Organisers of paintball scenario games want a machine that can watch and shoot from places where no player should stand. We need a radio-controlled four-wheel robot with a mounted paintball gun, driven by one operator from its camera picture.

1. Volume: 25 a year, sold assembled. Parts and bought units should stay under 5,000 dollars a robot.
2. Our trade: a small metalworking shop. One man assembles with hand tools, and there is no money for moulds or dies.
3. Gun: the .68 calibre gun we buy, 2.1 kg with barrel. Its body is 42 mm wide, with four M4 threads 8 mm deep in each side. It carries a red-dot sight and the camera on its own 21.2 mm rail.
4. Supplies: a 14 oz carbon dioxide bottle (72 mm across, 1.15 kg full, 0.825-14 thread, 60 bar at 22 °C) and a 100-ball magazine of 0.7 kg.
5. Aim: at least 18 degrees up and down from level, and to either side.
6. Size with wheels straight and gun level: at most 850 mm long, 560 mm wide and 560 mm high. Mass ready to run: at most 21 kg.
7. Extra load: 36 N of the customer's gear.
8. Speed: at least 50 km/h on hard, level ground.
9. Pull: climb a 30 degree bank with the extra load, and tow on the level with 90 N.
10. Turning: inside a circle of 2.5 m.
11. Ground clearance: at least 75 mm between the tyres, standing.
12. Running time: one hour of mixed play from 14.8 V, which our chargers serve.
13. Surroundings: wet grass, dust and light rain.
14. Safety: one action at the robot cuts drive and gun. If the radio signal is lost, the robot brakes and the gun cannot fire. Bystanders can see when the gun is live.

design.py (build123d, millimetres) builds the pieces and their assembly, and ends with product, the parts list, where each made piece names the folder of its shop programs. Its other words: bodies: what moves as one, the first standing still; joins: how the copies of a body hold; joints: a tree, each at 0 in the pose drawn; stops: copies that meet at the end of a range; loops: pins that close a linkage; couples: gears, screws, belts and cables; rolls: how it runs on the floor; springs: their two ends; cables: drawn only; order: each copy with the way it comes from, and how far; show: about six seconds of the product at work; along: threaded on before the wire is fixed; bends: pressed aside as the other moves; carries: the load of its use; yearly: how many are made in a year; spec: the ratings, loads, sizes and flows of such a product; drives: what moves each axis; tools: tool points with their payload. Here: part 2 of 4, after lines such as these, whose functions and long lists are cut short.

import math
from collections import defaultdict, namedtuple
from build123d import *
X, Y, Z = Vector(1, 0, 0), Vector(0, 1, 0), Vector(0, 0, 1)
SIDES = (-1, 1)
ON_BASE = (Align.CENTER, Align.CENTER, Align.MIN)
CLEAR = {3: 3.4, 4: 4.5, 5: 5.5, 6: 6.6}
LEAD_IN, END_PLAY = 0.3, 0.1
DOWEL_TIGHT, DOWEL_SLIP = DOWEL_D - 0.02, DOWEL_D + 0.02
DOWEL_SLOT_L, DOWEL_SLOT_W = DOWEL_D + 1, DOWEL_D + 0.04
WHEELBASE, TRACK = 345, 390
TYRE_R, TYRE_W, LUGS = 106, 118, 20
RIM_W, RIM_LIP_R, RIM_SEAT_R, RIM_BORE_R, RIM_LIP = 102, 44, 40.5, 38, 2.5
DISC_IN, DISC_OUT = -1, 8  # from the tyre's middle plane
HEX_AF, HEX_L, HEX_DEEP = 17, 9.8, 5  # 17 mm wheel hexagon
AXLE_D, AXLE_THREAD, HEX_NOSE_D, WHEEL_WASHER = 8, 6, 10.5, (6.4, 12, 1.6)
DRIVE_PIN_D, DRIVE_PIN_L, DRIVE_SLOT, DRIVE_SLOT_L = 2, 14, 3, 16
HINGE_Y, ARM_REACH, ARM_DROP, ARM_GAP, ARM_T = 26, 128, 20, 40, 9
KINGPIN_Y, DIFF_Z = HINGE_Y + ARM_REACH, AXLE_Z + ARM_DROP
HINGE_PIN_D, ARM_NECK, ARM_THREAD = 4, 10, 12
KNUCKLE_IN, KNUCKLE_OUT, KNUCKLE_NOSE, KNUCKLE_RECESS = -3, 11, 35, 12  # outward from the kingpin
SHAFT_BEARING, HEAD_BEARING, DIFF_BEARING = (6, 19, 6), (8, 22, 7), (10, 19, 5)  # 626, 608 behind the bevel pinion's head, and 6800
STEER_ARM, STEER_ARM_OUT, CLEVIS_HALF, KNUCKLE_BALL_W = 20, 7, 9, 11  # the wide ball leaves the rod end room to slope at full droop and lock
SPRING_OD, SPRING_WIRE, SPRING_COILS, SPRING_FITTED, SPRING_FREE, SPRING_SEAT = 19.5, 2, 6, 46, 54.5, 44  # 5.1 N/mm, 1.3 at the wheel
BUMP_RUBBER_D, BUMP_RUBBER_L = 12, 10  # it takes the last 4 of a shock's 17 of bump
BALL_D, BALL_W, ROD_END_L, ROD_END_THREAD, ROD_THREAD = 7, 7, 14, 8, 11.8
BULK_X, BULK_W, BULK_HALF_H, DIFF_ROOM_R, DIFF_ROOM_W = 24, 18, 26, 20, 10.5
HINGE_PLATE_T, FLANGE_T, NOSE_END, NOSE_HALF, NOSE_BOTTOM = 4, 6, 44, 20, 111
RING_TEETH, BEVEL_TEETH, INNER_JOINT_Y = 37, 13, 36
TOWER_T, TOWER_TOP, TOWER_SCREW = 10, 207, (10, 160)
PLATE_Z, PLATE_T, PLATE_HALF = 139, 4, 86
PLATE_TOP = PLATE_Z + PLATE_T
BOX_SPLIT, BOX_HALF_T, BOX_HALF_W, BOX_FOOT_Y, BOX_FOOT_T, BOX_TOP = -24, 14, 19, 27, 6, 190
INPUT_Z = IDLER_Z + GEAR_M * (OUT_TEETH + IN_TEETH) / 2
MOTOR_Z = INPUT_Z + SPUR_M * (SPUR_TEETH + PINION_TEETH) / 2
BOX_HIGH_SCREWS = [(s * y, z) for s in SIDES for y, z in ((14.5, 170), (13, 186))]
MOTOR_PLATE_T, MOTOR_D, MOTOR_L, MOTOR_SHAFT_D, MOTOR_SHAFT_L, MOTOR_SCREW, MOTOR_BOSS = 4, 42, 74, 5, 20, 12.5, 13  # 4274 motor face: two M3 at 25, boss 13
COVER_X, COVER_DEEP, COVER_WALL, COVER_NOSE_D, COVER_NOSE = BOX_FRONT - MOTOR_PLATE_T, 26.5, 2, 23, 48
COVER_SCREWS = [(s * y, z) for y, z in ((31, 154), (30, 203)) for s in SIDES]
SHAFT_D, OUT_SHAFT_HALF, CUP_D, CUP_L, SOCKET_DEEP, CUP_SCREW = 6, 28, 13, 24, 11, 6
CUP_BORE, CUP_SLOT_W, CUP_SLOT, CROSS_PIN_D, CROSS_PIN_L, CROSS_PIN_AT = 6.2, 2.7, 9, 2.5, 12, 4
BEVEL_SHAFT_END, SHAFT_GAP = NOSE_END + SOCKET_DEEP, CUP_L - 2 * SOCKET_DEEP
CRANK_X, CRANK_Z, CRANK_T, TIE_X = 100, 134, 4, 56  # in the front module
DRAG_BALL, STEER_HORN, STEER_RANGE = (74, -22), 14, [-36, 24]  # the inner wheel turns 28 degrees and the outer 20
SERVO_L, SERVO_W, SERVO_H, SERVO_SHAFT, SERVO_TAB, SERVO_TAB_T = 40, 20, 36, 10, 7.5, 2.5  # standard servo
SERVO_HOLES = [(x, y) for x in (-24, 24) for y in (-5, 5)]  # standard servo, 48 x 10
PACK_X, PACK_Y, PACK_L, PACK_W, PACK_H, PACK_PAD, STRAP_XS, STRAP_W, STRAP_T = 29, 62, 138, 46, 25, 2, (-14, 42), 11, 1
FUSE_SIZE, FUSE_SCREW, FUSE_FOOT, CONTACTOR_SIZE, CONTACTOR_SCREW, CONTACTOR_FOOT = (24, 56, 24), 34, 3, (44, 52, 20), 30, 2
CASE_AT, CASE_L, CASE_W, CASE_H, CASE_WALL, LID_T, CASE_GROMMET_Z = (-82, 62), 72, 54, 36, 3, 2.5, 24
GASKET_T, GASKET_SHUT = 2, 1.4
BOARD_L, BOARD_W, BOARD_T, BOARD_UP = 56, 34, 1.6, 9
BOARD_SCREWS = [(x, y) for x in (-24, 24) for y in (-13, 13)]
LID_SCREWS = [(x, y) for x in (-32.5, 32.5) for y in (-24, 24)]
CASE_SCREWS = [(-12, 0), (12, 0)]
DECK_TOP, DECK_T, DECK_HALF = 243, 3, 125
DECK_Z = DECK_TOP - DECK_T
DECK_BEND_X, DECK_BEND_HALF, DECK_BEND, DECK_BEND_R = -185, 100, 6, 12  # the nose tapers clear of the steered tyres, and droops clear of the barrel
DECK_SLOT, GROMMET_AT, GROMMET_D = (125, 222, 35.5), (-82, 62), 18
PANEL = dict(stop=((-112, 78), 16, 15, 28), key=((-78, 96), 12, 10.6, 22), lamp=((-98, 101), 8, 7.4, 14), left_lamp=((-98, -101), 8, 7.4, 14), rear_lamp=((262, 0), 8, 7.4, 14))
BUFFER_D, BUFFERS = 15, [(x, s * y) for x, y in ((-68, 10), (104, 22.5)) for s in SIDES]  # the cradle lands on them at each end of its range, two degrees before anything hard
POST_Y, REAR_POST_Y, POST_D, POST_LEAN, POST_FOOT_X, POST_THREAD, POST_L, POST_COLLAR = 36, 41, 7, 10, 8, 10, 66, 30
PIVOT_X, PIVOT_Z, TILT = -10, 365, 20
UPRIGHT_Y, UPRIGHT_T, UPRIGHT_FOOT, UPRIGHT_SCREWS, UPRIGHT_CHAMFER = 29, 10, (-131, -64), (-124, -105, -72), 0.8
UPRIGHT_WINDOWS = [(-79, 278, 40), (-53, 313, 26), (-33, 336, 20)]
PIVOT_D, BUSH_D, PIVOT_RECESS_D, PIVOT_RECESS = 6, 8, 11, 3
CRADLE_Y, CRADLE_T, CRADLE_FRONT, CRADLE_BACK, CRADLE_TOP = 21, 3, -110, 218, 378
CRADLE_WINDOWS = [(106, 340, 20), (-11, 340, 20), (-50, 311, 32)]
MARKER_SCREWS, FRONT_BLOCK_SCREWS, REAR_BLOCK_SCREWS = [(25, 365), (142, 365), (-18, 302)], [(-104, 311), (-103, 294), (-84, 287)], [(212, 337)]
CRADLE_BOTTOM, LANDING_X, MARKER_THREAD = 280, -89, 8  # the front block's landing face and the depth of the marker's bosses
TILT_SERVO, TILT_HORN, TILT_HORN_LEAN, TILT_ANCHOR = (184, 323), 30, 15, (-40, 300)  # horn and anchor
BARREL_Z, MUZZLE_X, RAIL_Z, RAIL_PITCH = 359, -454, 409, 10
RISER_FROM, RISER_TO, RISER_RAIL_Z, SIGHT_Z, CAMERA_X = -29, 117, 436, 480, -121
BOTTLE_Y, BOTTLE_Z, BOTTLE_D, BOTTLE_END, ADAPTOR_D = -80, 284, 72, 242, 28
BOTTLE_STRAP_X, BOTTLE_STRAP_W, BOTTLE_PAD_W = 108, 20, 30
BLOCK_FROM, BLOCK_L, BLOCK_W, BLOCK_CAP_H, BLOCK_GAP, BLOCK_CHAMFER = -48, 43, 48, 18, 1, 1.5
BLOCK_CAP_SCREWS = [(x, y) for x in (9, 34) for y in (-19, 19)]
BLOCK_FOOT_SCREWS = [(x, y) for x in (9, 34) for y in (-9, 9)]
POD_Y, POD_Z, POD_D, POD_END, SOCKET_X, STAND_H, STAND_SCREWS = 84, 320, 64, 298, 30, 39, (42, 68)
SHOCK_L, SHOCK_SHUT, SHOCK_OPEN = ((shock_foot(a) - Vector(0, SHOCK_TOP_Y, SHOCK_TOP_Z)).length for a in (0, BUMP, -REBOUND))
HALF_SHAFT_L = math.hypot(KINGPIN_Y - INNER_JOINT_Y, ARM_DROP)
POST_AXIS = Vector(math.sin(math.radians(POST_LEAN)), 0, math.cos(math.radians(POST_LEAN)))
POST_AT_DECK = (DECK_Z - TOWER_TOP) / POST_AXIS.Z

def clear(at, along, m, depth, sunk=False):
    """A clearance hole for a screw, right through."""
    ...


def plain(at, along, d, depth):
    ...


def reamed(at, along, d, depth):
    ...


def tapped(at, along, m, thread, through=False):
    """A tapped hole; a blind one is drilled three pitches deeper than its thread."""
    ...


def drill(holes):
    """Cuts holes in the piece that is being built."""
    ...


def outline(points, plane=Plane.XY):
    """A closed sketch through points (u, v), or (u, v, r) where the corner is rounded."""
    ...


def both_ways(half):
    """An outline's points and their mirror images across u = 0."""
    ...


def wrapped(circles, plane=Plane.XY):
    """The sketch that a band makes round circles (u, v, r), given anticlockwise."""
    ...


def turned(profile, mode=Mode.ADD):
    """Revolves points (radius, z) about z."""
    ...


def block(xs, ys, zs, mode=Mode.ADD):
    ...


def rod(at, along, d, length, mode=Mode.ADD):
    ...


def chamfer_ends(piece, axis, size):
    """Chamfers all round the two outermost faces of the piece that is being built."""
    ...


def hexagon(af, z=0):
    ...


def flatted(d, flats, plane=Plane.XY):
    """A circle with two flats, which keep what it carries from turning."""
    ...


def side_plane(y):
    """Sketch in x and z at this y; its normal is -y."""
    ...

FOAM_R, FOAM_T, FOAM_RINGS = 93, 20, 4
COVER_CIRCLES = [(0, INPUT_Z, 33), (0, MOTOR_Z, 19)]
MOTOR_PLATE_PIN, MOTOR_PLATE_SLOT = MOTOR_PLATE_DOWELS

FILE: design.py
MOTOR_PLATE_HOLES = [*[clear((COVER_X, y, z), X, 3, MOTOR_PLATE_T) for y, z in [*BOX_HIGH_SCREWS, (-MOTOR_SCREW, MOTOR_Z), (MOTOR_SCREW, MOTOR_Z)]],
                     *[tapped((COVER_X, y, z), X, 3, MOTOR_PLATE_T, True) for y, z in COVER_SCREWS],
                     reamed((COVER_X, *MOTOR_PLATE_PIN), X, DOWEL_SLIP, MOTOR_PLATE_T), reamed((COVER_X, 0, MOTOR_Z), X, MOTOR_BOSS, MOTOR_PLATE_T)]


def dowel_slot():
    """It points at the other dowel, so its flanks keep the motor plate from turning and its length takes up the dowels' spacing."""
    with BuildSketch(Plane.YZ.offset(COVER_X)) as sketch:
        with Locations(MOTOR_PLATE_SLOT):
            SlotOverall(DOWEL_SLOT_L, DOWEL_SLOT_W)
    return sketch.sketch


def make_motor_plate():
    """A hole and a slot on the gearbox's dowels, and the bore for the motor's boss, fix the first mesh's centre distance."""
    (low_y, low_z), (high_y, high_z) = COVER_SCREWS[1::2]
    half = [(BOX_HALF_W, PLATE_TOP + 5.5, 5), (low_y, low_z, 5), (high_y, high_z, 6)]
    with BuildPart() as plate:
        extrude(wrapped([*half, (0, MOTOR_Z, MOTOR_D / 2), *[(-y, z, r) for y, z, r in reversed(half)]], Plane.YZ.offset(COVER_X)), MOTOR_PLATE_T, dir=X)
        rod((COVER_X, 0, INPUT_Z), X, SHAFT_D + 2, MOTOR_PLATE_T, Mode.SUBTRACT)
        drill(MOTOR_PLATE_HOLES)
        extrude(dowel_slot(), MOTOR_PLATE_T, dir=X, mode=Mode.SUBTRACT)
    return plate.part


def make_gear_cover():
    face = Plane.YZ.offset(COVER_X)
    with BuildPart() as cover:
        extrude(wrapped(COVER_CIRCLES, face), COVER_DEEP, dir=-X)
        fillet(cover.faces().sort_by(Axis.X)[0].edges(), 3)
        rod((COVER_X, 0, INPUT_Z), -X, COVER_NOSE_D, COVER_NOSE)  # over the clutch's spring
        fillet(cover.faces().sort_by(Axis.X)[0].edges(), 2)
        for y, z in COVER_SCREWS:
            extrude(wrapped([(y, z, 4), (y * 0.7, (z + 0.43 * INPUT_Z) / 1.43, 6)], face), 3, dir=-X)
        extrude(wrapped([(y, z, r - COVER_WALL) for y, z, r in COVER_CIRCLES], face), COVER_DEEP - COVER_WALL, dir=-X, mode=Mode.SUBTRACT)
        rod((COVER_X, 0, INPUT_Z), -X, COVER_NOSE_D - 2 * COVER_WALL, COVER_NOSE - COVER_WALL, Mode.SUBTRACT)
        drill([clear((COVER_X, y, z), -X, 3, 3) for y, z in COVER_SCREWS])
    return cover.part


CRANK_BALLS = [(TIE_X - CRANK_X, -HINGE_Y), (TIE_X - CRANK_X, HINGE_Y), (DRAG_BALL[0] - CRANK_X, DRAG_BALL[1])]
CRANK_HOLES = [reamed((0, 0, CRANK_T), -Z, BUSH_D, CRANK_T), *[tapped((x, y, CRANK_T), -Z, 3, CRANK_T, True) for x, y in CRANK_BALLS]]


def make_bellcrank():
    left, right, drag = CRANK_BALLS
    with BuildPart() as crank:
        extrude(wrapped([(0, 0, 7), (*right, 4.5), (*left, 4.5), (*drag, 4.5)]), CRANK_T, dir=Z)
        extrude(outline([(-11, 0, 3), (-39, 17, 2), (-39, -17, 2)]), CRANK_T, dir=Z, mode=Mode.SUBTRACT)
        drill(CRANK_HOLES)
    return crank.part


CRANK_GAP = PLATE_Z - CRANK_Z - CRANK_T
CRANK_POST_HOLES = [tapped((0, 0, CRANK_T + CRANK_GAP), -Z, 4, CRANK_T + CRANK_GAP + 1.5, True)]


def make_crank_post():
    """Drawn up under the chassis plate by its screw; the bellcrank turns on it."""
    with BuildPart() as post:
        turned([(0, -1.5), (6, -1.5), (6, -END_PLAY), (BUSH_D / 2 - 0.025, -END_PLAY), (BUSH_D / 2 - 0.025, CRANK_T + CRANK_GAP), (0, CRANK_T + CRANK_GAP)])
        drill(CRANK_POST_HOLES)
    return post.part


def make_crank_washer():
    with BuildPart() as washer:
        Cylinder(7, CRANK_GAP, align=ON_BASE)
        Hole(BUSH_D / 2 + 0.15)
    return washer.part


# ---------------------------------------------------------------- battery pads, power board and its case

def make_battery_pad():
    with BuildPart() as pad:  # self-adhesive foam that keeps a pack from sliding
        with BuildSketch():
            RectangleRounded(PACK_L, PACK_W, 3)
        extrude(amount=PACK_PAD)
    return pad.part


def make_power_board():
    with BuildPart() as board:
        Box(BOARD_L, BOARD_W, BOARD_T, align=ON_BASE)
        with Locations(*BOARD_SCREWS):
            Hole(1.6)
    return board.part


def case_rim(corner=None):
    """The top of the case's wall, which widens into a post at each corner; a size cuts its corners away."""
    ends = [(e * CASE_L / 2, s * CASE_W / 2) for e in SIDES for s in SIDES]
    with BuildSketch() as room:
        RectangleRounded(CASE_L - 2 * CASE_WALL, CASE_W - 2 * CASE_WALL, 2)
        with Locations(*ends):
            RectangleRounded(20, 18, 3, mode=Mode.SUBTRACT)
    with BuildSketch() as rim:
        RectangleRounded(CASE_L, CASE_W, 4)
        add(room.sketch, mode=Mode.SUBTRACT)
        if corner:
            with Locations(*ends):
                RectangleRounded(corner + 1, corner, 2, mode=Mode.SUBTRACT)
    return rim.sketch


LID_Z, LID_STOP = CASE_H + GASKET_SHUT, 12


def make_board_case():
    """Shut on top; its leads leave by a grommet in the inboard wall, and what gets in drains at the floor."""
    with BuildPart() as case:
        with BuildSketch():
            RectangleRounded(CASE_L, CASE_W, 4)
        extrude(amount=CASE_WALL)
        extrude(case_rim(), LID_Z, dir=Z)
        extrude(Pos(0, 0, CASE_H) * case_rim(LID_STOP), GASKET_SHUT, dir=Z, mode=Mode.SUBTRACT)  # the gasket's bed; the lid seats on the corners
        for x, y in BOARD_SCREWS:
            rod((x, y, 0), Z, 7, BOARD_UP)
        drill([*[plain((x, y, BOARD_UP), -Z, 2.3, BOARD_UP - 0.5) for x, y in BOARD_SCREWS], *[plain((x, y, LID_Z), -Z, 2.3, 9) for x, y in LID_SCREWS],
               *[clear((x, y, CASE_WALL), -Z, 3, CASE_WALL) for x, y in CASE_SCREWS],
               *[plain((x, -CASE_W / 2, z), Y, d, CASE_WALL + 0.5) for x, z, d in ((0, CASE_GROMMET_Z, GROMMET_D), (18, CASE_WALL + 0.8, 2))]])
    return case.part


def make_lid_gasket():
    with BuildPart() as gasket:  # self-adhesive closed-cell foam, which the lid squeezes by 30%
        extrude(case_rim(LID_STOP + 0.4), GASKET_T, dir=Z)
    return gasket.part


def make_case_lid():
    with BuildPart() as lid:
        with BuildSketch():
            RectangleRounded(CASE_L, CASE_W, 4)
            with Locations(*LID_SCREWS):
                Circle(1.6, mode=Mode.SUBTRACT)
        extrude(amount=LID_T)
    return lid.part


# ---------------------------------------------------------------- deck and cradle

FRONT_POST_X = POST_FOOT_X - WHEELBASE / 2 + (DECK_Z + DECK_T / 2 - TOWER_TOP) * POST_AXIS.X / POST_AXIS.Z
DECK_SCREWS = [*[(x, s * (UPRIGHT_Y + UPRIGHT_T / 2)) for s in SIDES for x in UPRIGHT_SCREWS], *[(BLOCK_FROM + x, BOTTLE_Y + y) for x, y in BLOCK_FOOT_SCREWS], *[(x, POD_Y) for x in STAND_SCREWS]]
DECK_HOLES = [clear((x, y, DECK_TOP), -Z, 4, DECK_T) for x, y in [*DECK_SCREWS, *BUFFERS, *[(WHEELBASE / 2, s * REAR_POST_Y) for s in SIDES]]]


def deck_outline(half, plane):
    """Points along the right edge, mirrored to the left."""
    return outline([*half, *[(x, -y, *r) for x, y, *r in reversed(half) if y]], plane)


def deck_nose(plane=Plane.XY):
    """The part ahead of the bend, which is at x = 0."""
    return deck_outline([(-96, 0, 500), (-86, 84, 18), (0, DECK_BEND_HALF)], plane)


def make_deck():
    under, bend = Plane.XY.offset(DECK_Z), Axis((DECK_BEND_X, 0, DECK_Z - DECK_BEND_R), -Y)
    with BuildPart() as deck:
        extrude(deck_outline([(DECK_BEND_X, DECK_BEND_HALF), (-45, DECK_HALF, 300), (135, DECK_HALF, 20), (180, 82, 30), (295, 50, 25)], under), DECK_T, dir=Z)
        revolve(deck.faces().sort_by(Axis.X)[0], bend, DECK_BEND)
        nose = Plane(Pos(bend.position) * Rot(0, -DECK_BEND, 0) * Pos(0, 0, DECK_BEND_R))
        extrude(deck_nose(nose), DECK_T, dir=nose.z_dir)
        with BuildSketch(under):
            with Locations((sum(DECK_SLOT[:2]) / 2, 0)):
                RectangleRounded(DECK_SLOT[1] - DECK_SLOT[0], 2 * DECK_SLOT[2], 5)  # the cradle's tail and its servo dip through
            with Locations(*[(FRONT_POST_X, s * POST_Y) for s in SIDES]):
                SlotOverall(POST_D + 1.2, POST_D + 0.3)
            with Locations(*[(BOTTLE_STRAP_X, BOTTLE_Y + s * (BOTTLE_D / 2 + 2)) for s in SIDES]):
                RectangleRounded(BOTTLE_STRAP_W + 3, 4, 1)
            with Locations(GROMMET_AT):
                Circle(GROMMET_D / 2)
        extrude(amount=DECK_T, mode=Mode.SUBTRACT)
        for at, d, flats, _ in PANEL.values():
            extrude(flatted(d + 0.25, flats + 0.25, Plane((*at, DECK_Z))), DECK_T, dir=Z, mode=Mode.SUBTRACT)
        drill(DECK_HOLES)
    return deck.part


CLIP_WIRE = 1.5
CLIP_UP = (DECK_TOP + CLIP_WIRE / 2 - TOWER_TOP) / POST_AXIS.Z
FRONT_POST_HOLES = [plain((0, -POST_D / 2, z), Y, CLIP_WIRE + 0.1, POST_D) for z in (CLIP_UP, CLIP_UP + 12, CLIP_UP + 24)]


def make_front_post():
    r = POST_D / 2
    with BuildPart() as post:
        turned([(0, -POST_THREAD), (2.4, -POST_THREAD), (3, 0.6 - POST_THREAD), (3, 2), (r, 2.5), (r, POST_COLLAR - 2), (5.5, POST_COLLAR - 2), (5.5, POST_COLLAR), (r, POST_COLLAR),
                (r, POST_L - 1), (r - 1, POST_L), (0, POST_L)])
        drill(FRONT_POST_HOLES)
    return post.part


SEAT_D, SEAT_L = 12, POST_AT_DECK - POST_COLLAR


def make_deck_seat():
    """A wedge ring that gives the deck a level seat on a leaning post."""
    with BuildPart() as ring:
        turned([(POST_D / 2 + 0.1, 0), (SEAT_D / 2, 0), (SEAT_D / 2, 8), (POST_D / 2 + 0.1, 8)])
        split(bisect_by=Plane((0, 0, SEAT_L), z_dir=(-POST_AXIS.X, 0, POST_AXIS.Z)), keep=Keep.BOTTOM)
    return ring.part


REAR_POST_L = DECK_Z - TOWER_TOP
REAR_POST_HOLES = [tapped((0, 0, REAR_POST_L), -Z, 4, 9)]


def make_rear_post():
    with BuildPart() as post:
        turned([(0, -POST_THREAD), (2.4, -POST_THREAD), (3, 0.6 - POST_THREAD), (3, -2), (2.3, -2), (2.3, 0), (4, 0), (4, REAR_POST_L), (0, REAR_POST_L)])
        drill(REAR_POST_HOLES)
    return post.part


UPRIGHT_HOLES = [reamed((PIVOT_X, UPRIGHT_T / 2, PIVOT_Z), -Y, BUSH_D, UPRIGHT_T), plain((-116, UPRIGHT_T / 2, 256), -Y, 4, UPRIGHT_T),
                 tapped((TILT_ANCHOR[0], UPRIGHT_T / 2, TILT_ANCHOR[1]), -Y, 3, UPRIGHT_T, True), *[tapped((x, 0, DECK_TOP), Z, 4, 10) for x in UPRIGHT_SCREWS]]


def make_upright(edge=UPRIGHT_CHAMFER):
    front, back = UPRIGHT_FOOT
    with BuildPart() as upright:
        extrude(outline([(front, DECK_TOP), (back, DECK_TOP), (PIVOT_X + 13, PIVOT_Z - 3, 10), (PIVOT_X + 11, PIVOT_Z + 12, 8), (PIVOT_X - 3, PIVOT_Z + 16, 10), (front, 285, 3)], side_plane(UPRIGHT_T / 2)), UPRIGHT_T, dir=-Y)
        for x, z, d in UPRIGHT_WINDOWS:
            rod((x, UPRIGHT_T / 2, z), -Y, d, UPRIGHT_T, Mode.SUBTRACT)
        for s in SIDES:
            rod((PIVOT_X, s * UPRIGHT_T / 2, PIVOT_Z), -s * Y, PIVOT_RECESS_D, PIVOT_RECESS, Mode.SUBTRACT)
        chamfer_ends(upright, Axis.Y, edge)
        drill(UPRIGHT_HOLES)
    return upright.part


BUSH_SEAT, BUSH_FLANGE = UPRIGHT_T - 2 * PIVOT_RECESS, UPRIGHT_Y + PIVOT_RECESS - CRADLE_Y - CRADLE_T - 0.1
PIVOT_SHANK, PIVOT_THREAD = BUSH_SEAT + BUSH_FLANGE + 0.2, CRADLE_T + MARKER_THREAD - 1


def make_pivot_bush():
    r = BUSH_D / 2 - 0.015
    with BuildPart() as bush:
        turned([(PIVOT_D / 2, -BUSH_FLANGE), (5.25, -BUSH_FLANGE), (5.25, 0), (r, 0), (r, BUSH_SEAT - LEAD_IN), (r - LEAD_IN, BUSH_SEAT), (PIVOT_D / 2 + LEAD_IN, BUSH_SEAT), (PIVOT_D / 2, BUSH_SEAT - LEAD_IN)])
    return bush.part


def make_pivot_pin():
    r, head = PIVOT_D / 2 - 0.04, PIVOT_SHANK + 3.5
    with BuildPart() as pin:
        turned([(0, -PIVOT_THREAD), (1.6, -PIVOT_THREAD), (2, 0.4 - PIVOT_THREAD), (2, 0), (r - 0.3, 0), (r, 0.3), (r, PIVOT_SHANK), (4.75, PIVOT_SHANK), (4.75, head - 0.5), (4.25, head),
                (1.5, head), (1.5, head - 4), (0, head - 4.9)])
        extrude(hexagon(3, head), -2.5, mode=Mode.SUBTRACT)
    return pin.part


CRADLE_HOLES = [*[clear((x, 0, z), Y, 4, CRADLE_T) for x, z in MARKER_SCREWS + FRONT_BLOCK_SCREWS + REAR_BLOCK_SCREWS], reamed((PIVOT_X, 0, PIVOT_Z), Y, 4.05, CRADLE_T),
                *[tapped((TILT_SERVO[0] + x, 0, TILT_SERVO[1] + z), Y, 3, CRADLE_T, True) for x, z in SERVO_HOLES]]


def make_cradle_plate():
    with BuildPart() as plate:
        extrude(outline([(CRADLE_FRONT, CRADLE_BOTTOM, 2), (-16, CRADLE_BOTTOM, 3), (3, 326, 2), (94, 326, 2), (108, 306, 2), (CRADLE_BACK, 306, 2), (CRADLE_BACK, 347, 3), (163, CRADLE_TOP, 6),
                         (-17, CRADLE_TOP, 6), (CRADLE_FRONT, 318, 3)], Plane.XZ), CRADLE_T, dir=Y)
        with BuildSketch(Plane.XZ):
            for x, z, d in CRADLE_WINDOWS:
                with Locations((x, z)):
                    Circle(d / 2)
            with Locations(TILT_SERVO):
                RectangleRounded(SERVO_L + 0.6, SERVO_W + 0.6, 1)
        extrude(amount=-CRADLE_T, mode=Mode.SUBTRACT)
        drill(CRADLE_HOLES)
    return plate.part


FRONT_BLOCK_HOLES, REAR_BLOCK_HOLES = ([tapped((x, s * CRADLE_Y, z), -s * Y, 4, 11) for x, z in screws for s in SIDES] for screws in (FRONT_BLOCK_SCREWS, REAR_BLOCK_SCREWS))
FRONT_BLOCK_HOLES.append(plain((-101, CRADLE_Y, 334), -Y, 6, 2 * CRADLE_Y))


def make_front_block():
    """Its bevelled chin lies flat on the front buffers with the muzzle right down."""
    chin = CRADLE_BOTTOM + (LANDING_X - CRADLE_FRONT) * math.tan(math.radians(TILT))
    with BuildPart() as piece:
        extrude(outline([(CRADLE_FRONT, chin), (LANDING_X, CRADLE_BOTTOM), (-76, CRADLE_BOTTOM, 3), (-76, 300, 6), (-94, 340), (CRADLE_FRONT, 340)], side_plane(CRADLE_Y)), 2 * CRADLE_Y, dir=-Y)
        drill(FRONT_BLOCK_HOLES)
    return piece.part


def make_rear_block():
    with BuildPart() as piece:
        extrude(outline([(206, 331), (CRADLE_BACK, 331), (CRADLE_BACK, 346), (206, 346)], side_plane(CRADLE_Y)), 2 * CRADLE_Y, dir=-Y)
        drill(REAR_BLOCK_HOLES)
    return piece.part


BLOCK_H = BOTTLE_Z - DECK_TOP
BOTTLE_BLOCK_HOLES = [*[tapped((x, y, BLOCK_H - BLOCK_GAP / 2), -Z, 4, 13.5) for x, y in BLOCK_CAP_SCREWS], *[tapped((x, y, 0), Z, 4, 11) for x, y in BLOCK_FOOT_SCREWS]]
BLOCK_CAP_HOLES = [clear((x, y, BLOCK_H + BLOCK_CAP_H), -Z, 4, BLOCK_CAP_H) for x, y in BLOCK_CAP_SCREWS]


def make_bottle_block(edge=BLOCK_CHAMFER):
    with BuildPart() as piece:
        block((0, BLOCK_L), (-BLOCK_W / 2, BLOCK_W / 2), (0, BLOCK_H - BLOCK_GAP / 2))
        rod((0, 0, BLOCK_H), X, ADAPTOR_D, BLOCK_L, Mode.SUBTRACT)
        chamfer_ends(piece, Axis.X, edge)
        drill(BOTTLE_BLOCK_HOLES)
    return piece.part


def make_block_cap(edge=BLOCK_CHAMFER):
    with BuildPart() as piece:
        block((0, BLOCK_L), (-BLOCK_W / 2, BLOCK_W / 2), (BLOCK_H + BLOCK_GAP / 2, BLOCK_H + BLOCK_CAP_H))
        fillet(piece.edges().filter_by(Axis.X).group_by(Axis.Z)[-1], 2)
        rod((0, 0, BLOCK_H), X, ADAPTOR_D, BLOCK_L, Mode.SUBTRACT)
        chamfer_ends(piece, Axis.X, edge)
        drill(BLOCK_CAP_HOLES)
    return piece.part


def make_magazine_stand():
    with BuildPart() as stand:
        turned([(2.25, 0), (9, 0), (9, 4), (6, 8), (6, STAND_H), (2.25, STAND_H)])
    return stand.part


# ---------------------------------------------------------------- bought: wheels, shocks, links and shafts

def tyre_section(half):
    """Points (radius, width) of one side, mirrored about the middle plane."""
    return outline([*half, *[(p[0], -p[1], *p[2:]) for p in reversed(half)]], Plane.XZ)


BEAD = RIM_W / 2 - RIM_LIP


def make_tyre():
    side, lip = TYRE_W / 2, RIM_LIP_R + 0.3
    with BuildPart() as lug:
        revolve(outline([(98, -6), (97, 38), (87, 51), (80, 54), (83, side), (TYRE_R - 2, side, 10), (TYRE_R, 4), (TYRE_R, -6)], Plane.XZ), Axis.Z)
        extrude(outline([(35, -3), (27, -3), (4, 26, 40), (-6, 47, 20), (-6, 62), (6, 62), (7, 48, 15), (14, 29, 35)], Plane.YZ.offset(70)), 45, dir=X, mode=Mode.INTERSECT)
    other = mirror(lug.part, Plane.XY).rotate(Axis.Z, 180 / LUGS)
    with BuildPart() as tyre:
        revolve(tyre_section([(RIM_SEAT_R, BEAD), (lip, BEAD), (lip, 51.5), (66, side - 1, 40), (99.5, 53, 21)]), Axis.Z)
        for s in SIDES:
            for r, low, high in ((49, 52, 54), (74, 54, 57.2)):  # ribs round the sidewall
                turned([(r - 1.2, s * low), (r + 1.2, s * low), (r + 1.2, s * (high - 0.6)), (r, s * high), (r - 1.2, s * (high - 0.6))])
        revolve(tyre_section([(RIM_SEAT_R - 1, FOAM_T * FOAM_RINGS / 2), (48, FOAM_T * FOAM_RINGS / 2), (66, 52.5), (95, 48.5, 17)]), Axis.Z, mode=Mode.SUBTRACT)
        with PolarLocations(0, LUGS):
            add([lug.part, other])
    return tyre.part


def eye(shank_d, reach, way):
    """A ball socket at the origin, its hole along x, with a shank along z."""
    rod((-2, 0, 0), X, 9.2, 4)
    with Locations(Plane(way * 4, z_dir=way).location):
        Cone(1.9, shank_d / 2, 3, align=ON_BASE)
    rod(way * 7, way, shank_d, reach - 7)
    Sphere(BALL_D / 2 + 0.03, rotation=(0, 90, 0), mode=Mode.SUBTRACT)


def make_link_ball():
    with BuildPart() as ball:
        Sphere(BALL_D / 2)
        Cylinder(2.1, BALL_W)
        Hole(1.5)
    return ball.part


def make_knuckle_ball():
    """A ball with a cone shoulder on each side."""
    with BuildPart() as ball:
        Sphere(BALL_D / 2)
        half = [(2.1, BALL_W / 2), (2.75, KNUCKLE_BALL_W / 2), (0, KNUCKLE_BALL_W / 2)]
        turned([*half, *[(r, -z) for r, z in reversed(half)]])
        Hole(1.5)
    return ball.part


def make_rod_end():
    with BuildPart() as end:
        eye(6.5, ROD_END_L, Z)
        rod((0, 0, ROD_END_L - ROD_END_THREAD + 0.5), Z, 4, ROD_END_THREAD, Mode.SUBTRACT)
    return end.part


SHOCK_CAP, SHOCK_BODY_END, PISTON_T = 31, 65, 4
PISTON_TOP = SHOCK_BODY_END - 3 - PISTON_T - (SHOCK_OPEN - SHOCK_L)


def make_shock_cap():
    """Origin in the top eye; the shock hangs down z, with its reservoir toward +y."""
    with BuildPart() as cap:
        eye(8, 8, -Z)
        turned([(0, -7), (7, -7), (8.5, -8.5), (8.5, -SHOCK_CAP), (0, -SHOCK_CAP)])
        revolve(outline([(17, -2.5), (24, -2.5, 1.5), (24, -SHOCK_CAP, 1.5), (17, -SHOCK_CAP)], Plane.YZ), Axis((0, 17, 0), Z))
        block((-4, 4), (0, 17), (-7.5, -14))
    return cap.part


def make_shock_body():
    room_top = PISTON_TOP - (SHOCK_L - SHOCK_SHUT)
    with BuildPart() as body:
        turned([(0, -SHOCK_CAP), (7.5, -SHOCK_CAP), (7.5, 8 - SPRING_SEAT), (9, 8 - SPRING_SEAT), (9, 5 - SPRING_SEAT), (10, 4 - SPRING_SEAT), (10, -SPRING_SEAT), (7.4, -SPRING_SEAT), (7.4, 2 - SHOCK_BODY_END), (6, -SHOCK_BODY_END),
                (1.78, -SHOCK_BODY_END), (1.78, 3 - SHOCK_BODY_END), (6, 3 - SHOCK_BODY_END), (6, -room_top), (0, -room_top)])
    return body.part


def make_shock_rod():
    """Origin in the lower eye."""
    top = SHOCK_L - PISTON_TOP
    with BuildPart() as piece:
        eye(6.5, 13, Z)
        turned([(0, 12), (1.75, 12), (1.75, top - PISTON_T), (5.96, top - PISTON_T), (5.96, top), (0, top)])
        turned([(0, 12), (4, 12), (4, SHOCK_L - SPRING_SEAT - SPRING_FITTED), (0, SHOCK_L - SPRING_SEAT - SPRING_FITTED)])
    return piece.part


def make_bump_rubber():
    """Round the rod, under the shock's body; the spring retainer comes up against it."""
    r, end = BUMP_RUBBER_D / 2, -SHOCK_BODY_END - BUMP_RUBBER_L
    with BuildPart() as rubber:
        turned([(1.78, -SHOCK_BODY_END), (r, -SHOCK_BODY_END), (r, end + 4), (r - 1.5, end), (1.78, end)])
    return rubber.part


def make_spring_retainer():
    """A slotted cup that slips over the rod; origin on the spring's seat."""
    with BuildPart() as cup:
        turned([(1.8, 0), (4.05, 0), (4.05, -2.5), (9, -2.5), (10, -1.5), (10, 0), (7.5, 0), (7.5, 2), (1.8, 2)])
        block((-1.8, 1.8), (0, 11), (-3, 3), Mode.SUBTRACT)
    return cup.part


YOKE_D, YOKE_BASE, EAR_IN, EAR_W = 15, 8, 4.7, 5.6


def yoke(way, across, at=Vector()):
    """Two ears round a cross at this place, on a base that lies the given way from it."""
    with BuildPart() as fork:
        extrude(wrapped([(0, 0, EAR_W / 2), (YOKE_BASE + 0.5, 0, EAR_W / 2)], Plane(at, x_dir=way, z_dir=across)), YOKE_D / 2, both=True)
        rod(at - across * EAR_IN, across, 40, 2 * EAR_IN, Mode.SUBTRACT)
        rod(at - way * 5, way, YOKE_D, YOKE_BASE + 8, Mode.INTERSECT)
        rod(at + way * YOKE_BASE, way, YOKE_D, 3)
        rod(at - across * 8, across, 3.04, 16, Mode.SUBTRACT)
    return fork.part


def make_shaft_cross():
    with BuildPart() as cross:
        Sphere(3.6)
        for way in (X, Y):
            rod(-7 * way, way, 3, 14)
            rod(-(EAR_IN - 0.03) * way, way, 4.2, 2 * EAR_IN - 0.06)
    return cross.part


YOKE_HUB, YOKE_SCREW = INNER_JOINT_Y - BULK_W - 0.5, 13.5


def make_inner_yoke():
    with BuildPart() as piece:
        add(yoke(-Z, X))
        rod((0, 0, -YOKE_BASE), -Z, CUP_D, YOKE_HUB - YOKE_BASE)
        rod((0, 0, -YOKE_BASE - 1), -Z, SHAFT_D, YOKE_HUB, Mode.SUBTRACT)
        for way, d in ((Y, 4), (-Y, CROSS_PIN_D)):
            rod((0, 0, -YOKE_SCREW), way, d, 8, Mode.SUBTRACT)
    return piece.part


SCREW_PIN_HEAD = (CUP_D - SHAFT_D) / 2


def make_screw_pin():
    """Its threaded head sits in one wall of a hub; its pin goes through the shaft and into the other."""
    r = CROSS_PIN_D / 2 - 0.02
    with BuildPart() as pin:
        turned([(0, 0), (2, 0), (2, -SCREW_PIN_HEAD), (r, -SCREW_PIN_HEAD), (r, 0.4 - CROSS_PIN_L), (r - 0.4, -CROSS_PIN_L), (0, -CROSS_PIN_L)])
        extrude(hexagon(2), -2, mode=Mode.SUBTRACT)
    return pin.part

def make_shaft_tube():
    with BuildPart() as piece:
        add(yoke(Z, Y))
        rod((0, 0, YOKE_BASE), Z, 10.5, 62)
        extrude(hexagon(6.06, 22), 50, mode=Mode.SUBTRACT)
    return piece.part


def make_shaft_slider():
    with BuildPart() as piece:
        add(yoke(-Z, Y))
        rod((0, 0, -YOKE_BASE), -Z, 8, HALF_SHAFT_L - 71 - YOKE_BASE)
        extrude(hexagon(6, -YOKE_BASE), 23 + YOKE_BASE - HALF_SHAFT_L)
    return piece.part


HEX_AT = KNUCKLE_NOSE + 2 * END_PLAY  # the wheel nut draws the hexagon on to its pin, and leaves the bearings free
DISC_AT = TRACK / 2 - KINGPIN_Y
AXLE_PIN_AT, AXLE_THREAD_FROM, AXLE_END = HEX_AT + DRIVE_SLOT - DRIVE_PIN_D / 2, HEX_AT + HEX_L - 1, DISC_AT + DISC_OUT + 10.5


def make_stub_axle():
    r, tip = AXLE_D / 2, AXLE_THREAD / 2
    with BuildPart() as piece:
        add(yoke(Z, X))
        turned([(0, 9), (r + 1, 9), (r + 1, KNUCKLE_RECESS), (r, KNUCKLE_RECESS), (r, AXLE_THREAD_FROM - 0.5), (r - 0.5, AXLE_THREAD_FROM), (tip, AXLE_THREAD_FROM), (tip, AXLE_END - 0.6),
                (tip - 0.6, AXLE_END), (0, AXLE_END)])
        rod((-AXLE_D, 0, AXLE_PIN_AT), X, DRIVE_PIN_D, 2 * AXLE_D, Mode.SUBTRACT)
    return piece.part


HINGE_PIN_FROM, HINGE_PIN_TO = -BULK_X - HINGE_PLATE_T, BULK_X + FLANGE_T + 4 * END_PLAY


def make_hinge_pin():
    r = HINGE_PIN_D / 2
    with BuildPart() as pin:
        turned([(0, HINGE_PIN_FROM - 1.5), (3, HINGE_PIN_FROM - 1.5), (3, HINGE_PIN_FROM), (r, HINGE_PIN_FROM), (r, HINGE_PIN_TO), (1.6, HINGE_PIN_TO), (1.6, HINGE_PIN_TO + 0.65),
                (r, HINGE_PIN_TO + 0.65), (r, HINGE_PIN_TO + 1.7), (r - 0.3, HINGE_PIN_TO + 2), (0, HINGE_PIN_TO + 2)])
    return pin.part


def bevel_teeth(count, mate):
    """A straight bevel gear of module 1 about z, its apex at the origin, the first tooth on +x."""
    cone, reach = math.atan2(count, mate), math.hypot(count, mate) / 2
    along, out = Vector(math.sin(cone), 0, math.cos(cone)), Vector(math.cos(cone), 0, -math.sin(cone))
    spot = lambda f, high, wide=0: (along * reach + out * high + Y * wide) * f
    with BuildPart() as tooth:
        loft([Face(Wire.make_polygon([spot(f, high, wide) for high, wide in ((-1.5, -0.7), (0, -0.6), (0.8, -0.2), (0.8, 0.2), (0, 0.6), (-1.5, 0.7))])) for f in (0.72, 1)], ruled=True)
    toe, heel, back = spot(0.7, -1.25), spot(1.01, -1.25), spot(1.01, -3)
    with BuildPart() as gear:
        turned([(0, toe.Z), (toe.X, toe.Z), (heel.X, heel.Z), (back.X, back.Z), (0, back.Z)])
        with PolarLocations(0, count):
            add(tooth.part)
    return gear.part


def make_diff_carrier():
    """Ring gear and oil-filled case; z is the axle."""
    with BuildPart() as carrier:
        add(bevel_teeth(RING_TEETH, BEVEL_TEETH).rotate(Axis.Z, 180 / RING_TEETH))
        half = [(11, 8.5), (9.5, 10), (6.4, 10), (6.4, DIFF_ROOM_W - END_PLAY / 2), (5, DIFF_ROOM_W - END_PLAY / 2), (5, DIFF_ROOM_W + 5), (0, DIFF_ROOM_W + 5)]
        turned([*half, *[(r, -z) for r, z in reversed(half)]])
        rod((0, 0, -20), Z, SHAFT_D + 0.06, 40, Mode.SUBTRACT)
        rod((0, 0, -7.05), Z, 18.5, 14.1, Mode.SUBTRACT)
        rod((-10, 0, 0), X, 2.5, 20)
        for s in SIDES:
            with Locations(Plane((s * 4, 0, 0), z_dir=s * X).location):
                Cone(2.4, 4.4, 3.2, align=ON_BASE)  # spider gears without their teeth
    return carrier.part


def make_diff_output():
    """Side gear and outdrive, cross-drilled for the yoke's screw pin."""
    end = INNER_JOINT_Y - YOKE_BASE - 1.5
    with BuildPart() as piece:
        turned([(0, 2.6), (4, 2.6), (7.4, 4.8), (7.4, 7), (3, 7), (3, end - 0.4), (2.6, end), (0, end)])  # without its teeth
        rod((0, -SHAFT_D, INNER_JOINT_Y - YOKE_SCREW), Y, CROSS_PIN_D, 2 * SHAFT_D, Mode.SUBTRACT)
    return piece.part


def make_diff_pinion():
    r, journal, step = SHAFT_D / 2, HEAD_BEARING[0] / 2, BULK_X + HEAD_BEARING[2]
    with BuildPart() as piece:
        add(bevel_teeth(BEVEL_TEETH, RING_TEETH))
        turned([(0, 18), (4, 18), (4, 19.5), (journal + 1.25, 21), (journal + 1.25, BULK_X), (journal, BULK_X), (journal, step), (r, step + 2), (r, BEVEL_SHAFT_END - 0.4), (r - 0.4, BEVEL_SHAFT_END),
                (0, BEVEL_SHAFT_END)])
        rod((0, -SHAFT_D, NOSE_END + CUP_SCREW), Y, CROSS_PIN_D, 2 * SHAFT_D, Mode.SUBTRACT)
    return piece.part


# ---------------------------------------------------------------- bought: drives and electrics

def make_motor():
    """Origin on the mounting face, the shaft along +z."""
    r, boss = MOTOR_D / 2, MOTOR_BOSS / 2 - 0.015
    with BuildPart() as can:
        turned([(2.55, 2), (boss - LEAD_IN, 2), (boss, 2 - LEAD_IN), (boss, 0), (r - 0.6, 0), (r, -0.6), (r, 1.5 - MOTOR_L), (r - 1.5, -MOTOR_L), (0, -MOTOR_L), (0, 4 - MOTOR_L), (2.55, 4 - MOTOR_L),
                (2.55, 9 - MOTOR_L), (9.8, 9 - MOTOR_L), (9.8, -9), (2.55, -9)])
        for k in range(10):
            turned([(r - 1, -12 - 5 * k), (r + 1, -12 - 5 * k), (r + 1, -14 - 5 * k), (r - 1, -14 - 5 * k)], Mode.SUBTRACT)
        for s in SIDES:
            rod((0, s * MOTOR_SCREW, 0), -Z, 3, 6, Mode.SUBTRACT)
    return can.part


def make_motor_rotor():
    with BuildPart() as rotor:
        turned([(0, MOTOR_SHAFT_L), (2.5, MOTOR_SHAFT_L), (2.5, -9.1), (9.5, -9.1), (9.5, 9.1 - MOTOR_L), (2.5, 9.1 - MOTOR_L), (2.5, 4.5 - MOTOR_L), (0, 4.5 - MOTOR_L)])
        block((2.1, 3), (-3, 3), (3, MOTOR_SHAFT_L), Mode.SUBTRACT)
    return rotor.part


def make_servo_case():
    """Origin where the output leaves the case, which runs toward +x."""
    with BuildPart() as case:
        with BuildSketch():
            with Locations((SERVO_SHAFT, 0)):
                RectangleRounded(SERVO_L, SERVO_W, 1.5)
        extrude(amount=-SERVO_H)
        with BuildSketch(Plane.XY.offset(-SERVO_TAB)):
            with Locations((SERVO_SHAFT, 0)):
                RectangleRounded(55, SERVO_W - 1, 2)
            with Locations(*[(SERVO_SHAFT + x, y) for x, y in SERVO_HOLES]):
                Circle(1.7, mode=Mode.SUBTRACT)
        extrude(amount=-SERVO_TAB_T)
        rod((0, 0, 0), -Z, 6.05, 8, Mode.SUBTRACT)
    return case.part


HORN_FROM, HORN_T = 2, 4


def servo_output(reach, hub_d):
    with BuildPart() as output:
        rod((0, 0, -8), Z, 6, 8 + HORN_FROM)
        extrude(wrapped([(0, 0, hub_d / 2), (reach, 0, 3.5)], Plane.XY.offset(HORN_FROM)), HORN_T, dir=Z)
        rod((reach, 0, HORN_FROM), Z, 3, HORN_T, Mode.SUBTRACT)
    return output.part


def make_steering_horn():
    return servo_output(STEER_HORN, 15)


def make_tilt_horn():
    return servo_output(TILT_HORN, 12)


def cased(length, width, height, r=2):
    """A unit's closed case, standing on z = 0."""
    with BuildPart() as case:
        Box(length, width, height, align=ON_BASE)
        fillet(case.edges().filter_by(Axis.X), r)
    return case.part


def make_battery():
    return cased(PACK_L, PACK_W, PACK_H, 1.5)


def make_battery_strap():
    """Round the pack, over the plate's edge and back through a slot; +y outward."""
    inner, outer, top = -PACK_W / 2, PLATE_HALF - PACK_Y, PACK_PAD + PACK_H
    with BuildPart() as strap:
        for grow, mode in ((STRAP_T, Mode.ADD), (0, Mode.SUBTRACT)):
            corners = [(inner - grow, -PLATE_T - grow), (outer + grow, -PLATE_T - grow), (outer + grow, 0), (PACK_W / 2 + grow, top + grow), (inner - grow, top + grow)]
            extrude(outline(corners, Plane.YZ), STRAP_W / 2, both=True, mode=mode)
    return strap.part


def make_bottle_strap():
    """Over the bottle, down through two slots and under the deck; origin on the bottle's axis."""
    with BuildPart() as strap:
        for grow, mode in ((STRAP_T, Mode.ADD), (0, Mode.SUBTRACT)):
            with BuildSketch(Plane.YZ):
                Circle(BOTTLE_D / 2 + grow)
                Rectangle(BOTTLE_D + 2 * grow, BOTTLE_Z - DECK_Z + grow, align=(Align.CENTER, Align.MAX))
            extrude(amount=BOTTLE_STRAP_W / 2, both=True, mode=mode)
    return strap.part


def make_bottle_pad():
    """It fills the gap between bottle and deck, so that the strap does not bend the bottle's neck."""
    with BuildPart() as pad:
        Box(BOTTLE_STRAP_W, BOTTLE_PAD_W, BOTTLE_Z - BOTTLE_D / 2 - DECK_TOP, align=ON_BASE)
    return pad.part


def make_speed_controller():
    with BuildPart() as esc:
        add(cased(56, 46, 26))
        with Locations((0, 0, 26)), GridLocations(0, 5, 1, 8):
            Box(40, 2, 10, align=ON_BASE)
        block((-18, 18), (-18.5, 18.5), (36, 46))
        turned([(8, 43), (16.5, 43), (16.5, 46), (8, 46)], Mode.SUBTRACT)
    return esc.part


def make_receiver():
    return cased(28, 40, 15)


def make_trigger_relay():
    return cased(16, 30, 15)


def make_branch_fuse():
    with BuildPart() as holder:
        add(cased(30, 12, 14))
        block((-11, 7), (-4.5, 4.5), (14, 22))  # cap over the blade fuse
    return holder.part


def make_servo_regulator():
    with BuildPart() as unit:
        add(cased(45, 20, 17, 1))
        with Locations((0, 0, 13)), GridLocations(4, 0, 5, 1):
            Box(2, 20, 4, align=ON_BASE, mode=Mode.SUBTRACT)  # cooling fins
    return unit.part


def footed(size, screw_y, m, foot):
    """A unit's case on a foot that two screws hold down."""
    with BuildPart() as unit:
        add(cased(*size))
        with BuildSketch():
            RectangleRounded(16, 2 * (screw_y + m + 1), 3)
            with Locations(*[(0, s * screw_y) for s in SIDES]):
                Circle(CLEAR[m] / 2, mode=Mode.SUBTRACT)
        extrude(amount=foot)
    return unit.part


def make_main_fuse():
    """A covered holder for a MIDI link, 41 long on M5 studs 30 apart; a cable enters at each end."""
    return footed(FUSE_SIZE, FUSE_SCREW, 4, FUSE_FOOT)


def make_contactor():
    return footed(CONTACTOR_SIZE, CONTACTOR_SCREW, 3, CONTACTOR_FOOT)


PANEL_THREAD, PANEL_NUT_T = 9, 2.5


def panel_unit(name, head):
    """A flatted, threaded barrel under a head, given as points (radius, z); z = 0 is the deck's top."""
    _, d, flats, deep = PANEL[name]
    with BuildPart() as unit:
        extrude(flatted(d, flats), PANEL_THREAD, dir=-Z)
        rod((0, 0, 0), -Z, flats - 1, deep)
        turned([(0, 0), *head])
    return unit.part


def make_panel_nut(name):
    d = PANEL[name][1]
    with BuildPart() as nut:
        extrude(hexagon(d + 3), PANEL_NUT_T)
        Hole(d / 2)
    return nut.part


def make_key_switch():
    with BuildPart() as switch:
        add(panel_unit("key", [(7.5, 0), (7.5, 2), (6, 3), (0, 3)]))
        block((-1, 1), (-3, 3), (0, 3), Mode.SUBTRACT)
    return switch.part


def make_stop_button():
    return panel_unit("stop", [(10, 0), (10, 2), (8.5, 3), (8.5, 7), (0, 7)])


def make_stop_knob():
    with BuildPart() as knob:
        turned([(0, 7), (6, 7), (6, 11), (15, 11), (15, 17, 3), (6, 19, 10), (0, 19)])
    return knob.part


def make_lamp():
    return panel_unit("lamp", [(5.5, 0), (5.5, 2), (4.5, 2), (4.5, 8, 4.4), (0, 8)])


def make_grommet():
    with BuildPart() as grommet:
        turned([(6, -2, 0.5), (9.7, -2, 0.7), (9.7, 0), (GROMMET_D / 2, 0), (GROMMET_D / 2, DECK_T), (11, DECK_T), (11, DECK_T + 2, 0.7), (6, DECK_T + 2, 0.5)])
    return grommet.part


def make_buffer():
    with BuildPart() as buffer:
        turned([(2, 0), (BUFFER_D / 2, 0), (BUFFER_D / 2, BUFFER_D, 0.5), (0, BUFFER_D), (0, 6), (2, 6)])
    return buffer.part


def make_body_clip():
    """Its straight leg runs along y through the post."""
    with BuildPart() as clip:
        with BuildLine() as path:
            FilletPolyline((0, 9), (0, -19), (-9, -19), (-9, -11), (-1.5, -4.6), (-6.1, 0), (-1.5, 4.6), (-5.5, 9), radius=2)
        with BuildSketch(Plane((0, 9, 0), z_dir=Y)):
            Circle(CLIP_WIRE / 2)
        sweep(path=path.line)
    return clip.part


def make_video_transmitter():
    with BuildPart() as unit:
        block((0, 23), (-14, 14), (0, 38))
        fillet(unit.edges().filter_by(Axis.Y).group_by(Axis.X)[-1], 2)
        with Locations((12, 0, 38)):
            Cone(6, 3, 6, align=ON_BASE)
        for x in (10, 19):
            for z in (24, 31):
                rod((x, -14, z), -Y, 4, 1.2)
    return unit.part


# ---------------------------------------------------------------- bought: marker, sights and supplies, outsides only

RAIL = both_ways([(7.8, -7), (7.8, -5.6), (10.6, -3.2), (10.6, -2.6), (8, 0)])  # MIL-STD-1913 rail, 21.2 wide


def rail(start, end, at, up):
    """A length of accessory rail along x whose top passes through this point."""
    with BuildPart() as piece:
        extrude(outline(RAIL, Plane.YZ.offset(start)), end - start, dir=X)
        with Locations(*[(start + 6.5 + RAIL_PITCH * k, 0, 0) for k in range(int((end - start - 3) // RAIL_PITCH))]):
            Box(5.2, 24, 6, mode=Mode.SUBTRACT)
    return Plane(at, x_dir=X, z_dir=up).location * piece.part


GUARD_X, GUARD_END, RECEIVER_END, RECEIVER_TOP, RECEIVER_BOTTOM = -202, -101, 173, RAIL_Z - 7, 340
FEED_AT, GAS_AT, MARKER_SOCKET = Vector(-4, 42, 412), Vector(34, 0, 304), Vector(CRADLE_WINDOWS[0][0], CRADLE_Y + 2, CRADLE_WINDOWS[0][1])


def make_marker():
    with BuildPart() as marker:
        extrude(outline(both_ways([(19, CRADLE_TOP), (19, RECEIVER_TOP - 2), (16, RECEIVER_TOP)]), Plane.YZ.offset(GUARD_X)), RECEIVER_END - GUARD_X, dir=X)
        extrude(outline(both_ways([(9, 336), (20, 344), (20, CRADLE_TOP - 2), (19, CRADLE_TOP)]), Plane.YZ.offset(GUARD_X + 1)), CRADLE_FRONT - GUARD_X - 1, dir=X)
        extrude(outline([(CRADLE_FRONT, RECEIVER_BOTTOM), (-68, RECEIVER_BOTTOM), (-64, 294), (-8, 294), (4, 328), (150, 328), (158, RECEIVER_BOTTOM), (180, RECEIVER_BOTTOM), (180, CRADLE_TOP), (CRADLE_FRONT, CRADLE_TOP)], Plane.XZ), CRADLE_Y, both=True)
        block((RECEIVER_END, 180), (-15, 15), (CRADLE_TOP, 385))
        add(rail(-198, RISER_TO, (0, 0, RAIL_Z), Z))
        add(rail(-199, CRADLE_FRONT, (0, 0, 329), -Z))
        for s in SIDES:
            add(rail(-200, GUARD_END, (0, s * 27, 356), s * Y))
            for x in (-190, -146):
                block((x, x + 38), (s * 17, s * 21), (369, 373), Mode.SUBTRACT)  # hand guard vents
            for x, z in ((-90, 386), (163, 390)):
                rod((x, s * 19, z), s * Y, 8, 1.5)
                rod((x, s * 19, z), s * Y, 3.5, 1.5, Mode.SUBTRACT)
            for x in (GUARD_END + 1, 157):  # seams of the hand guard and the end cap
                block((x - 0.5, x + 0.5), (s * 18.2, s * 22), (CRADLE_TOP, RECEIVER_TOP), Mode.SUBTRACT)
            block((GUARD_END + 0.5, GUARD_END + 1.5), (s * 20.2, s * 22), (RECEIVER_BOTTOM, CRADLE_TOP), Mode.SUBTRACT)
        block((-72, -5), (-19, -15), (382, 394), Mode.SUBTRACT)  # side port
        rod((-70, -15, 388), X, 6, 20)
        rod((-61, -15, 388), -Y, 9, 7)  # bolt knob
        rod(MARKER_SOCKET - Y * 2, Y, 14, 2)  # socket for the supply and the remote trigger
        extrude(outline([(123, RECEIVER_TOP), (158, RECEIVER_TOP), (156, 413, 5), (123, 413, 2)], Plane.XZ), 8, both=True)  # cocking handle
        rod((136, -17, 409), Y, 13, 34)
        for grow, mode in ((0, Mode.ADD), (2.5, Mode.SUBTRACT)):  # sling loop
            extrude(outline([(180, 352 + grow), (190 - grow, 352 + grow, 3.5 - grow), (190 - grow, 383 - grow, 3.5 - grow), (180, 383 - grow)], Plane.XZ), 4, both=True, mode=mode)
        rod((20, 0, 329), -Z, 24, 17)  # gas inlet
        block((8, 26), (-8, 8), (296, 313))
        rod((20, 0, GAS_AT.Z), X, 11, GAS_AT.X - 20)
        rod(FEED_AT, X, 26, 34)  # feed elbow
        extrude(outline([(18, 382), (46, 402), (36, 416), (18, 401)], Plane.YZ.offset(6)), 22, dir=X)
        rod((GUARD_X, 0, BARREL_Z), X, 20, 12, Mode.SUBTRACT)
        for x, z in [*MARKER_SCREWS, (PIVOT_X, PIVOT_Z)]:
            for s in SIDES:
                rod((x, s * CRADLE_Y, z), -s * Y, 4, MARKER_THREAD, Mode.SUBTRACT)  # blind holes in the side bosses, outside the bolt's tube of 25
    return marker.part


def make_barrel():
    """With its dummy suppressor sleeve; z runs from the muzzle back."""
    end = GUARD_X + 12 - MUZZLE_X
    with BuildPart() as barrel:
        turned([(8.7, 6), (13, 6), (13, 0), (14.7, 0), (15.5, 0.8), (15.5, 170), (14.5, 170), (14.5, 172), (15.5, 172), (15.5, 181), (14.5, 182), (10, 182), (10, end), (8.7, end)])
    return barrel.part


def make_front_sight():
    with BuildPart() as sight:
        extrude(outline([(-253, BARREL_Z), (-208, BARREL_Z), (-209, 390, 4), (-238, 428, 4), (-247, 432, 4), (-254, 424, 4)], Plane.XZ), 7, both=True)
        extrude(outline([(-250, 383, 1.5), (-213, 383, 1.5), (-214, 391, 1.5), (-231, 412, 2), (-241, 412, 1.5), (-241, 398, 1.5), (-250, 398, 1.5)], Plane.XZ), 7, both=True, mode=Mode.SUBTRACT)
        block((-256, -230), (-3.5, 3.5), (418, 434), Mode.SUBTRACT)
        rod((-246, 0, 417), Z, 2.5, 9)
        for x in (-248, -214):
            rod((x - 6, 0, BARREL_Z), X, 25, 12)
            extrude(wrapped([(x, 344, 5.5), (x, 352, 5.8)], Plane.XZ), 6, both=True)
        rod((-260, 0, BARREL_Z), X, 20, 60, Mode.SUBTRACT)
    return sight.part


def rail_hook(start, end, top, height):
    """A mount's foot on a rail whose top is at this height: it hooks under the right edge, and is open on the left for its jaw."""
    hook = [(-8, height), (-8, 0), (8, 0), (10.6, -2.6), (10.6, -3.2), (8.3, -5.2), (8.3, -6.5), (14, -6.5), (14, height)]
    extrude(outline([(y, top + z) for y, z in hook], Plane.YZ.offset(start)), end - start, dir=X)


def rail_jaw(start, end, height, nuts, nut_d):
    """The loose jaw of a mount, with its thumb nuts; z = 0 is the rail's top."""
    with BuildPart() as jaw:
        extrude(outline([(-8, height), (-8, 0), (-10.6, -2.6), (-10.6, -3.2), (-8.3, -5.2), (-8.3, -6.5), (-14, -6.5), (-14, height)], Plane.YZ.offset(start)), end - start, dir=X)
        for x in nuts:
            with BuildSketch(side_plane(-14)):
                with Locations((x, 1)):
                    Circle(nut_d / 2)
                    with PolarLocations(nut_d / 2 + 0.3, 12):
                        Circle(0.9, mode=Mode.SUBTRACT)
            extrude(amount=nut_d * 0.6)
            rod((x, -14 - nut_d * 0.6, 1), Y, nut_d * 0.4, 2, Mode.SUBTRACT)
    return jaw.part


def make_riser():
    with BuildPart() as riser:
        rail_hook(RISER_FROM, RISER_TO, RAIL_Z, 8)
        block((RISER_FROM, RISER_TO), (-12, 12), (RAIL_Z + 8, RISER_RAIL_Z - 7))
        add(rail(RISER_FROM, RISER_TO, (0, 0, RISER_RAIL_Z), Z))
    return riser.part


def make_riser_jaw():
    return rail_jaw(RISER_FROM, RISER_TO, 8, (4, 86), 15)


def make_sight():
    """Red-dot sight; origin on its optical axis."""
    foot = RISER_RAIL_Z - SIGHT_Z
    with BuildPart() as sight:
        revolve(outline([(10, 18), (10, 21), (54, 21), (58, 19), (64, 18), (92, 15), (110, 15), (110, 13), (113, 13), (113, 17.5), (132, 17.5), (132, 15), (140, 15), (140, 16), (156, 16), (156, 17), (163, 17),
                         (165, 15.5), (165, 12), (162, 12), (162, 0), (36, 0), (36, 18)]), Axis.X)
        extrude(outline([(0, 30), (8, 30), (30, -12), (32, -30), (0, -30)], Plane.XZ), 30, both=True, mode=Mode.SUBTRACT)
        revolve(outline([(31, 20.4), (32, 20.4), (32, 22), (31, 22)]), Axis.X, mode=Mode.SUBTRACT)  # seam of the sun shade
        block((24, 54), (-3, 3), (19, 22.5))
        for way, d, high in ((Z, 17, 28), (-Y, 19, 24)):
            rod((99, 0, 0), way, d - 3, high - 7)
            with BuildSketch(Plane(Vector(99, 0, 0) + way * high, z_dir=way)):
                Circle(d / 2)
                with PolarLocations(d / 2 + 0.2, 16):
                    Circle(0.6, mode=Mode.SUBTRACT)
            extrude(amount=-8)
            rod(Vector(99, 0, 0) + way * high, -way, d - 6, 0.8, Mode.SUBTRACT)
        for y, z in ((-11, 12), (11, 12), (-11, -12), (11, -12)):
            rod((115, y, z), X, 8, 15)
        block((37, 104), (-11, 11), (-24, -11))
        for s in SIDES:
            block((63, 95), (s * 9.5, s * 11), (-20.5, -16.5), Mode.SUBTRACT)  # recess in the foot
        block((31, 114), (-12, 12), (foot + 12, -20.5))
        block((104, 115), (-13, 13), (-20.5, -22), Mode.SUBTRACT)
        block((16, 106), (-12, 12), (foot + 9, foot + 12))
        rail_hook(16, 106, foot, 9)
    return sight.part


def make_sight_lens():
    with BuildPart() as lens:
        Cylinder(18, 2, align=ON_BASE)
    return lens.part


def make_sight_jaw():
    return rail_jaw(16, 106, 9, (32, 94), 12)


def make_camera():
    """Origin on the rail's top, under its middle."""
    with BuildPart() as camera:
        for k in range(9):
            w = 14 if k % 2 == 0 else 13.2
            start = -21 + 9 * (k // 2) + 6 * (k % 2)
            extrude(outline(both_ways([(w, 9), (w, 23 + w, w - 0.5)]), Plane.YZ.offset(start)), 3 if k % 2 else 6, dir=X)
        rail_hook(-21, 21, 0, 9)
        for x in (8, 17.5):  # case screws
            rod((x, -14.8, 23), Y, 4, 29.6)
            for s in SIDES:
                rod((x, s * 14.8, 23), -s * Y, 1.8, 1, Mode.SUBTRACT)
        rod((-21, 0, 23), X, 22, 2, Mode.SUBTRACT)
        with Locations((-19, 0, 23)):
            with Locations(Rot(0, -90, 0)):
                Cone(7, 5, 2, align=ON_BASE)
                with PolarLocations(9, 8):
                    Sphere(1.4)  # infrared lamps
    return camera.part


def make_camera_jaw():
    with BuildPart() as jaw:
        add(rail_jaw(-21, 21, 9, (-10, 10), 6))
        with Locations((-10, -14, 6.5)), GridLocations(5.5, 0, 3, 1):
            Box(3.5, 2, 3, mode=Mode.SUBTRACT)  # vents
    return jaw.part


ADAPTOR_FROM, ADAPTOR_TO = BLOCK_FROM - 3, BLOCK_FROM + BLOCK_L + 16
ELBOW_X, ELBOW_OUT, FERRULE_END = ADAPTOR_TO - 7, 30, 22  # the outlet points inboard and down
GAS_OUT = Vector(FERRULE_END, BOTTLE_Y + ELBOW_OUT, BOTTLE_Z - ELBOW_OUT)


def make_gas_adaptor():
    """On/off adaptor with the 0.825-14 bottle thread, and the hose's elbow and ferrule in its 1/8 NPT outlet; z runs aft."""
    elbow = Vector(ELBOW_OUT, ELBOW_OUT, 0)
    with BuildPart() as adaptor:
        turned([(0, -58), (4, -58), (4, ADAPTOR_FROM), (ADAPTOR_D / 2, ADAPTOR_FROM), (ADAPTOR_D / 2, ADAPTOR_TO - 10), (0, ADAPTOR_TO - 10)])
        extrude(hexagon(29, ADAPTOR_TO - 10), 10)
        rod((0, 0, ELBOW_X), elbow, 13, elbow.length + 5)
        rod(elbow + Z * ELBOW_X, Z, 8, FERRULE_END - ELBOW_X)
        rod((0, 0, ADAPTOR_TO), -Z, 20.96, 12, Mode.SUBTRACT)
    return adaptor.part


def make_adaptor_knob():
    with BuildPart() as knob:
        turned([(0, -68), (16, -68), (17, -67), (17, -59), (16, -58), (0, -58)])
        with BuildSketch(Plane.XY.offset(-68)):
            with PolarLocations(17.2, 30):
                Circle(0.8)  # knurl
        extrude(amount=10, mode=Mode.SUBTRACT)
    return knob.part
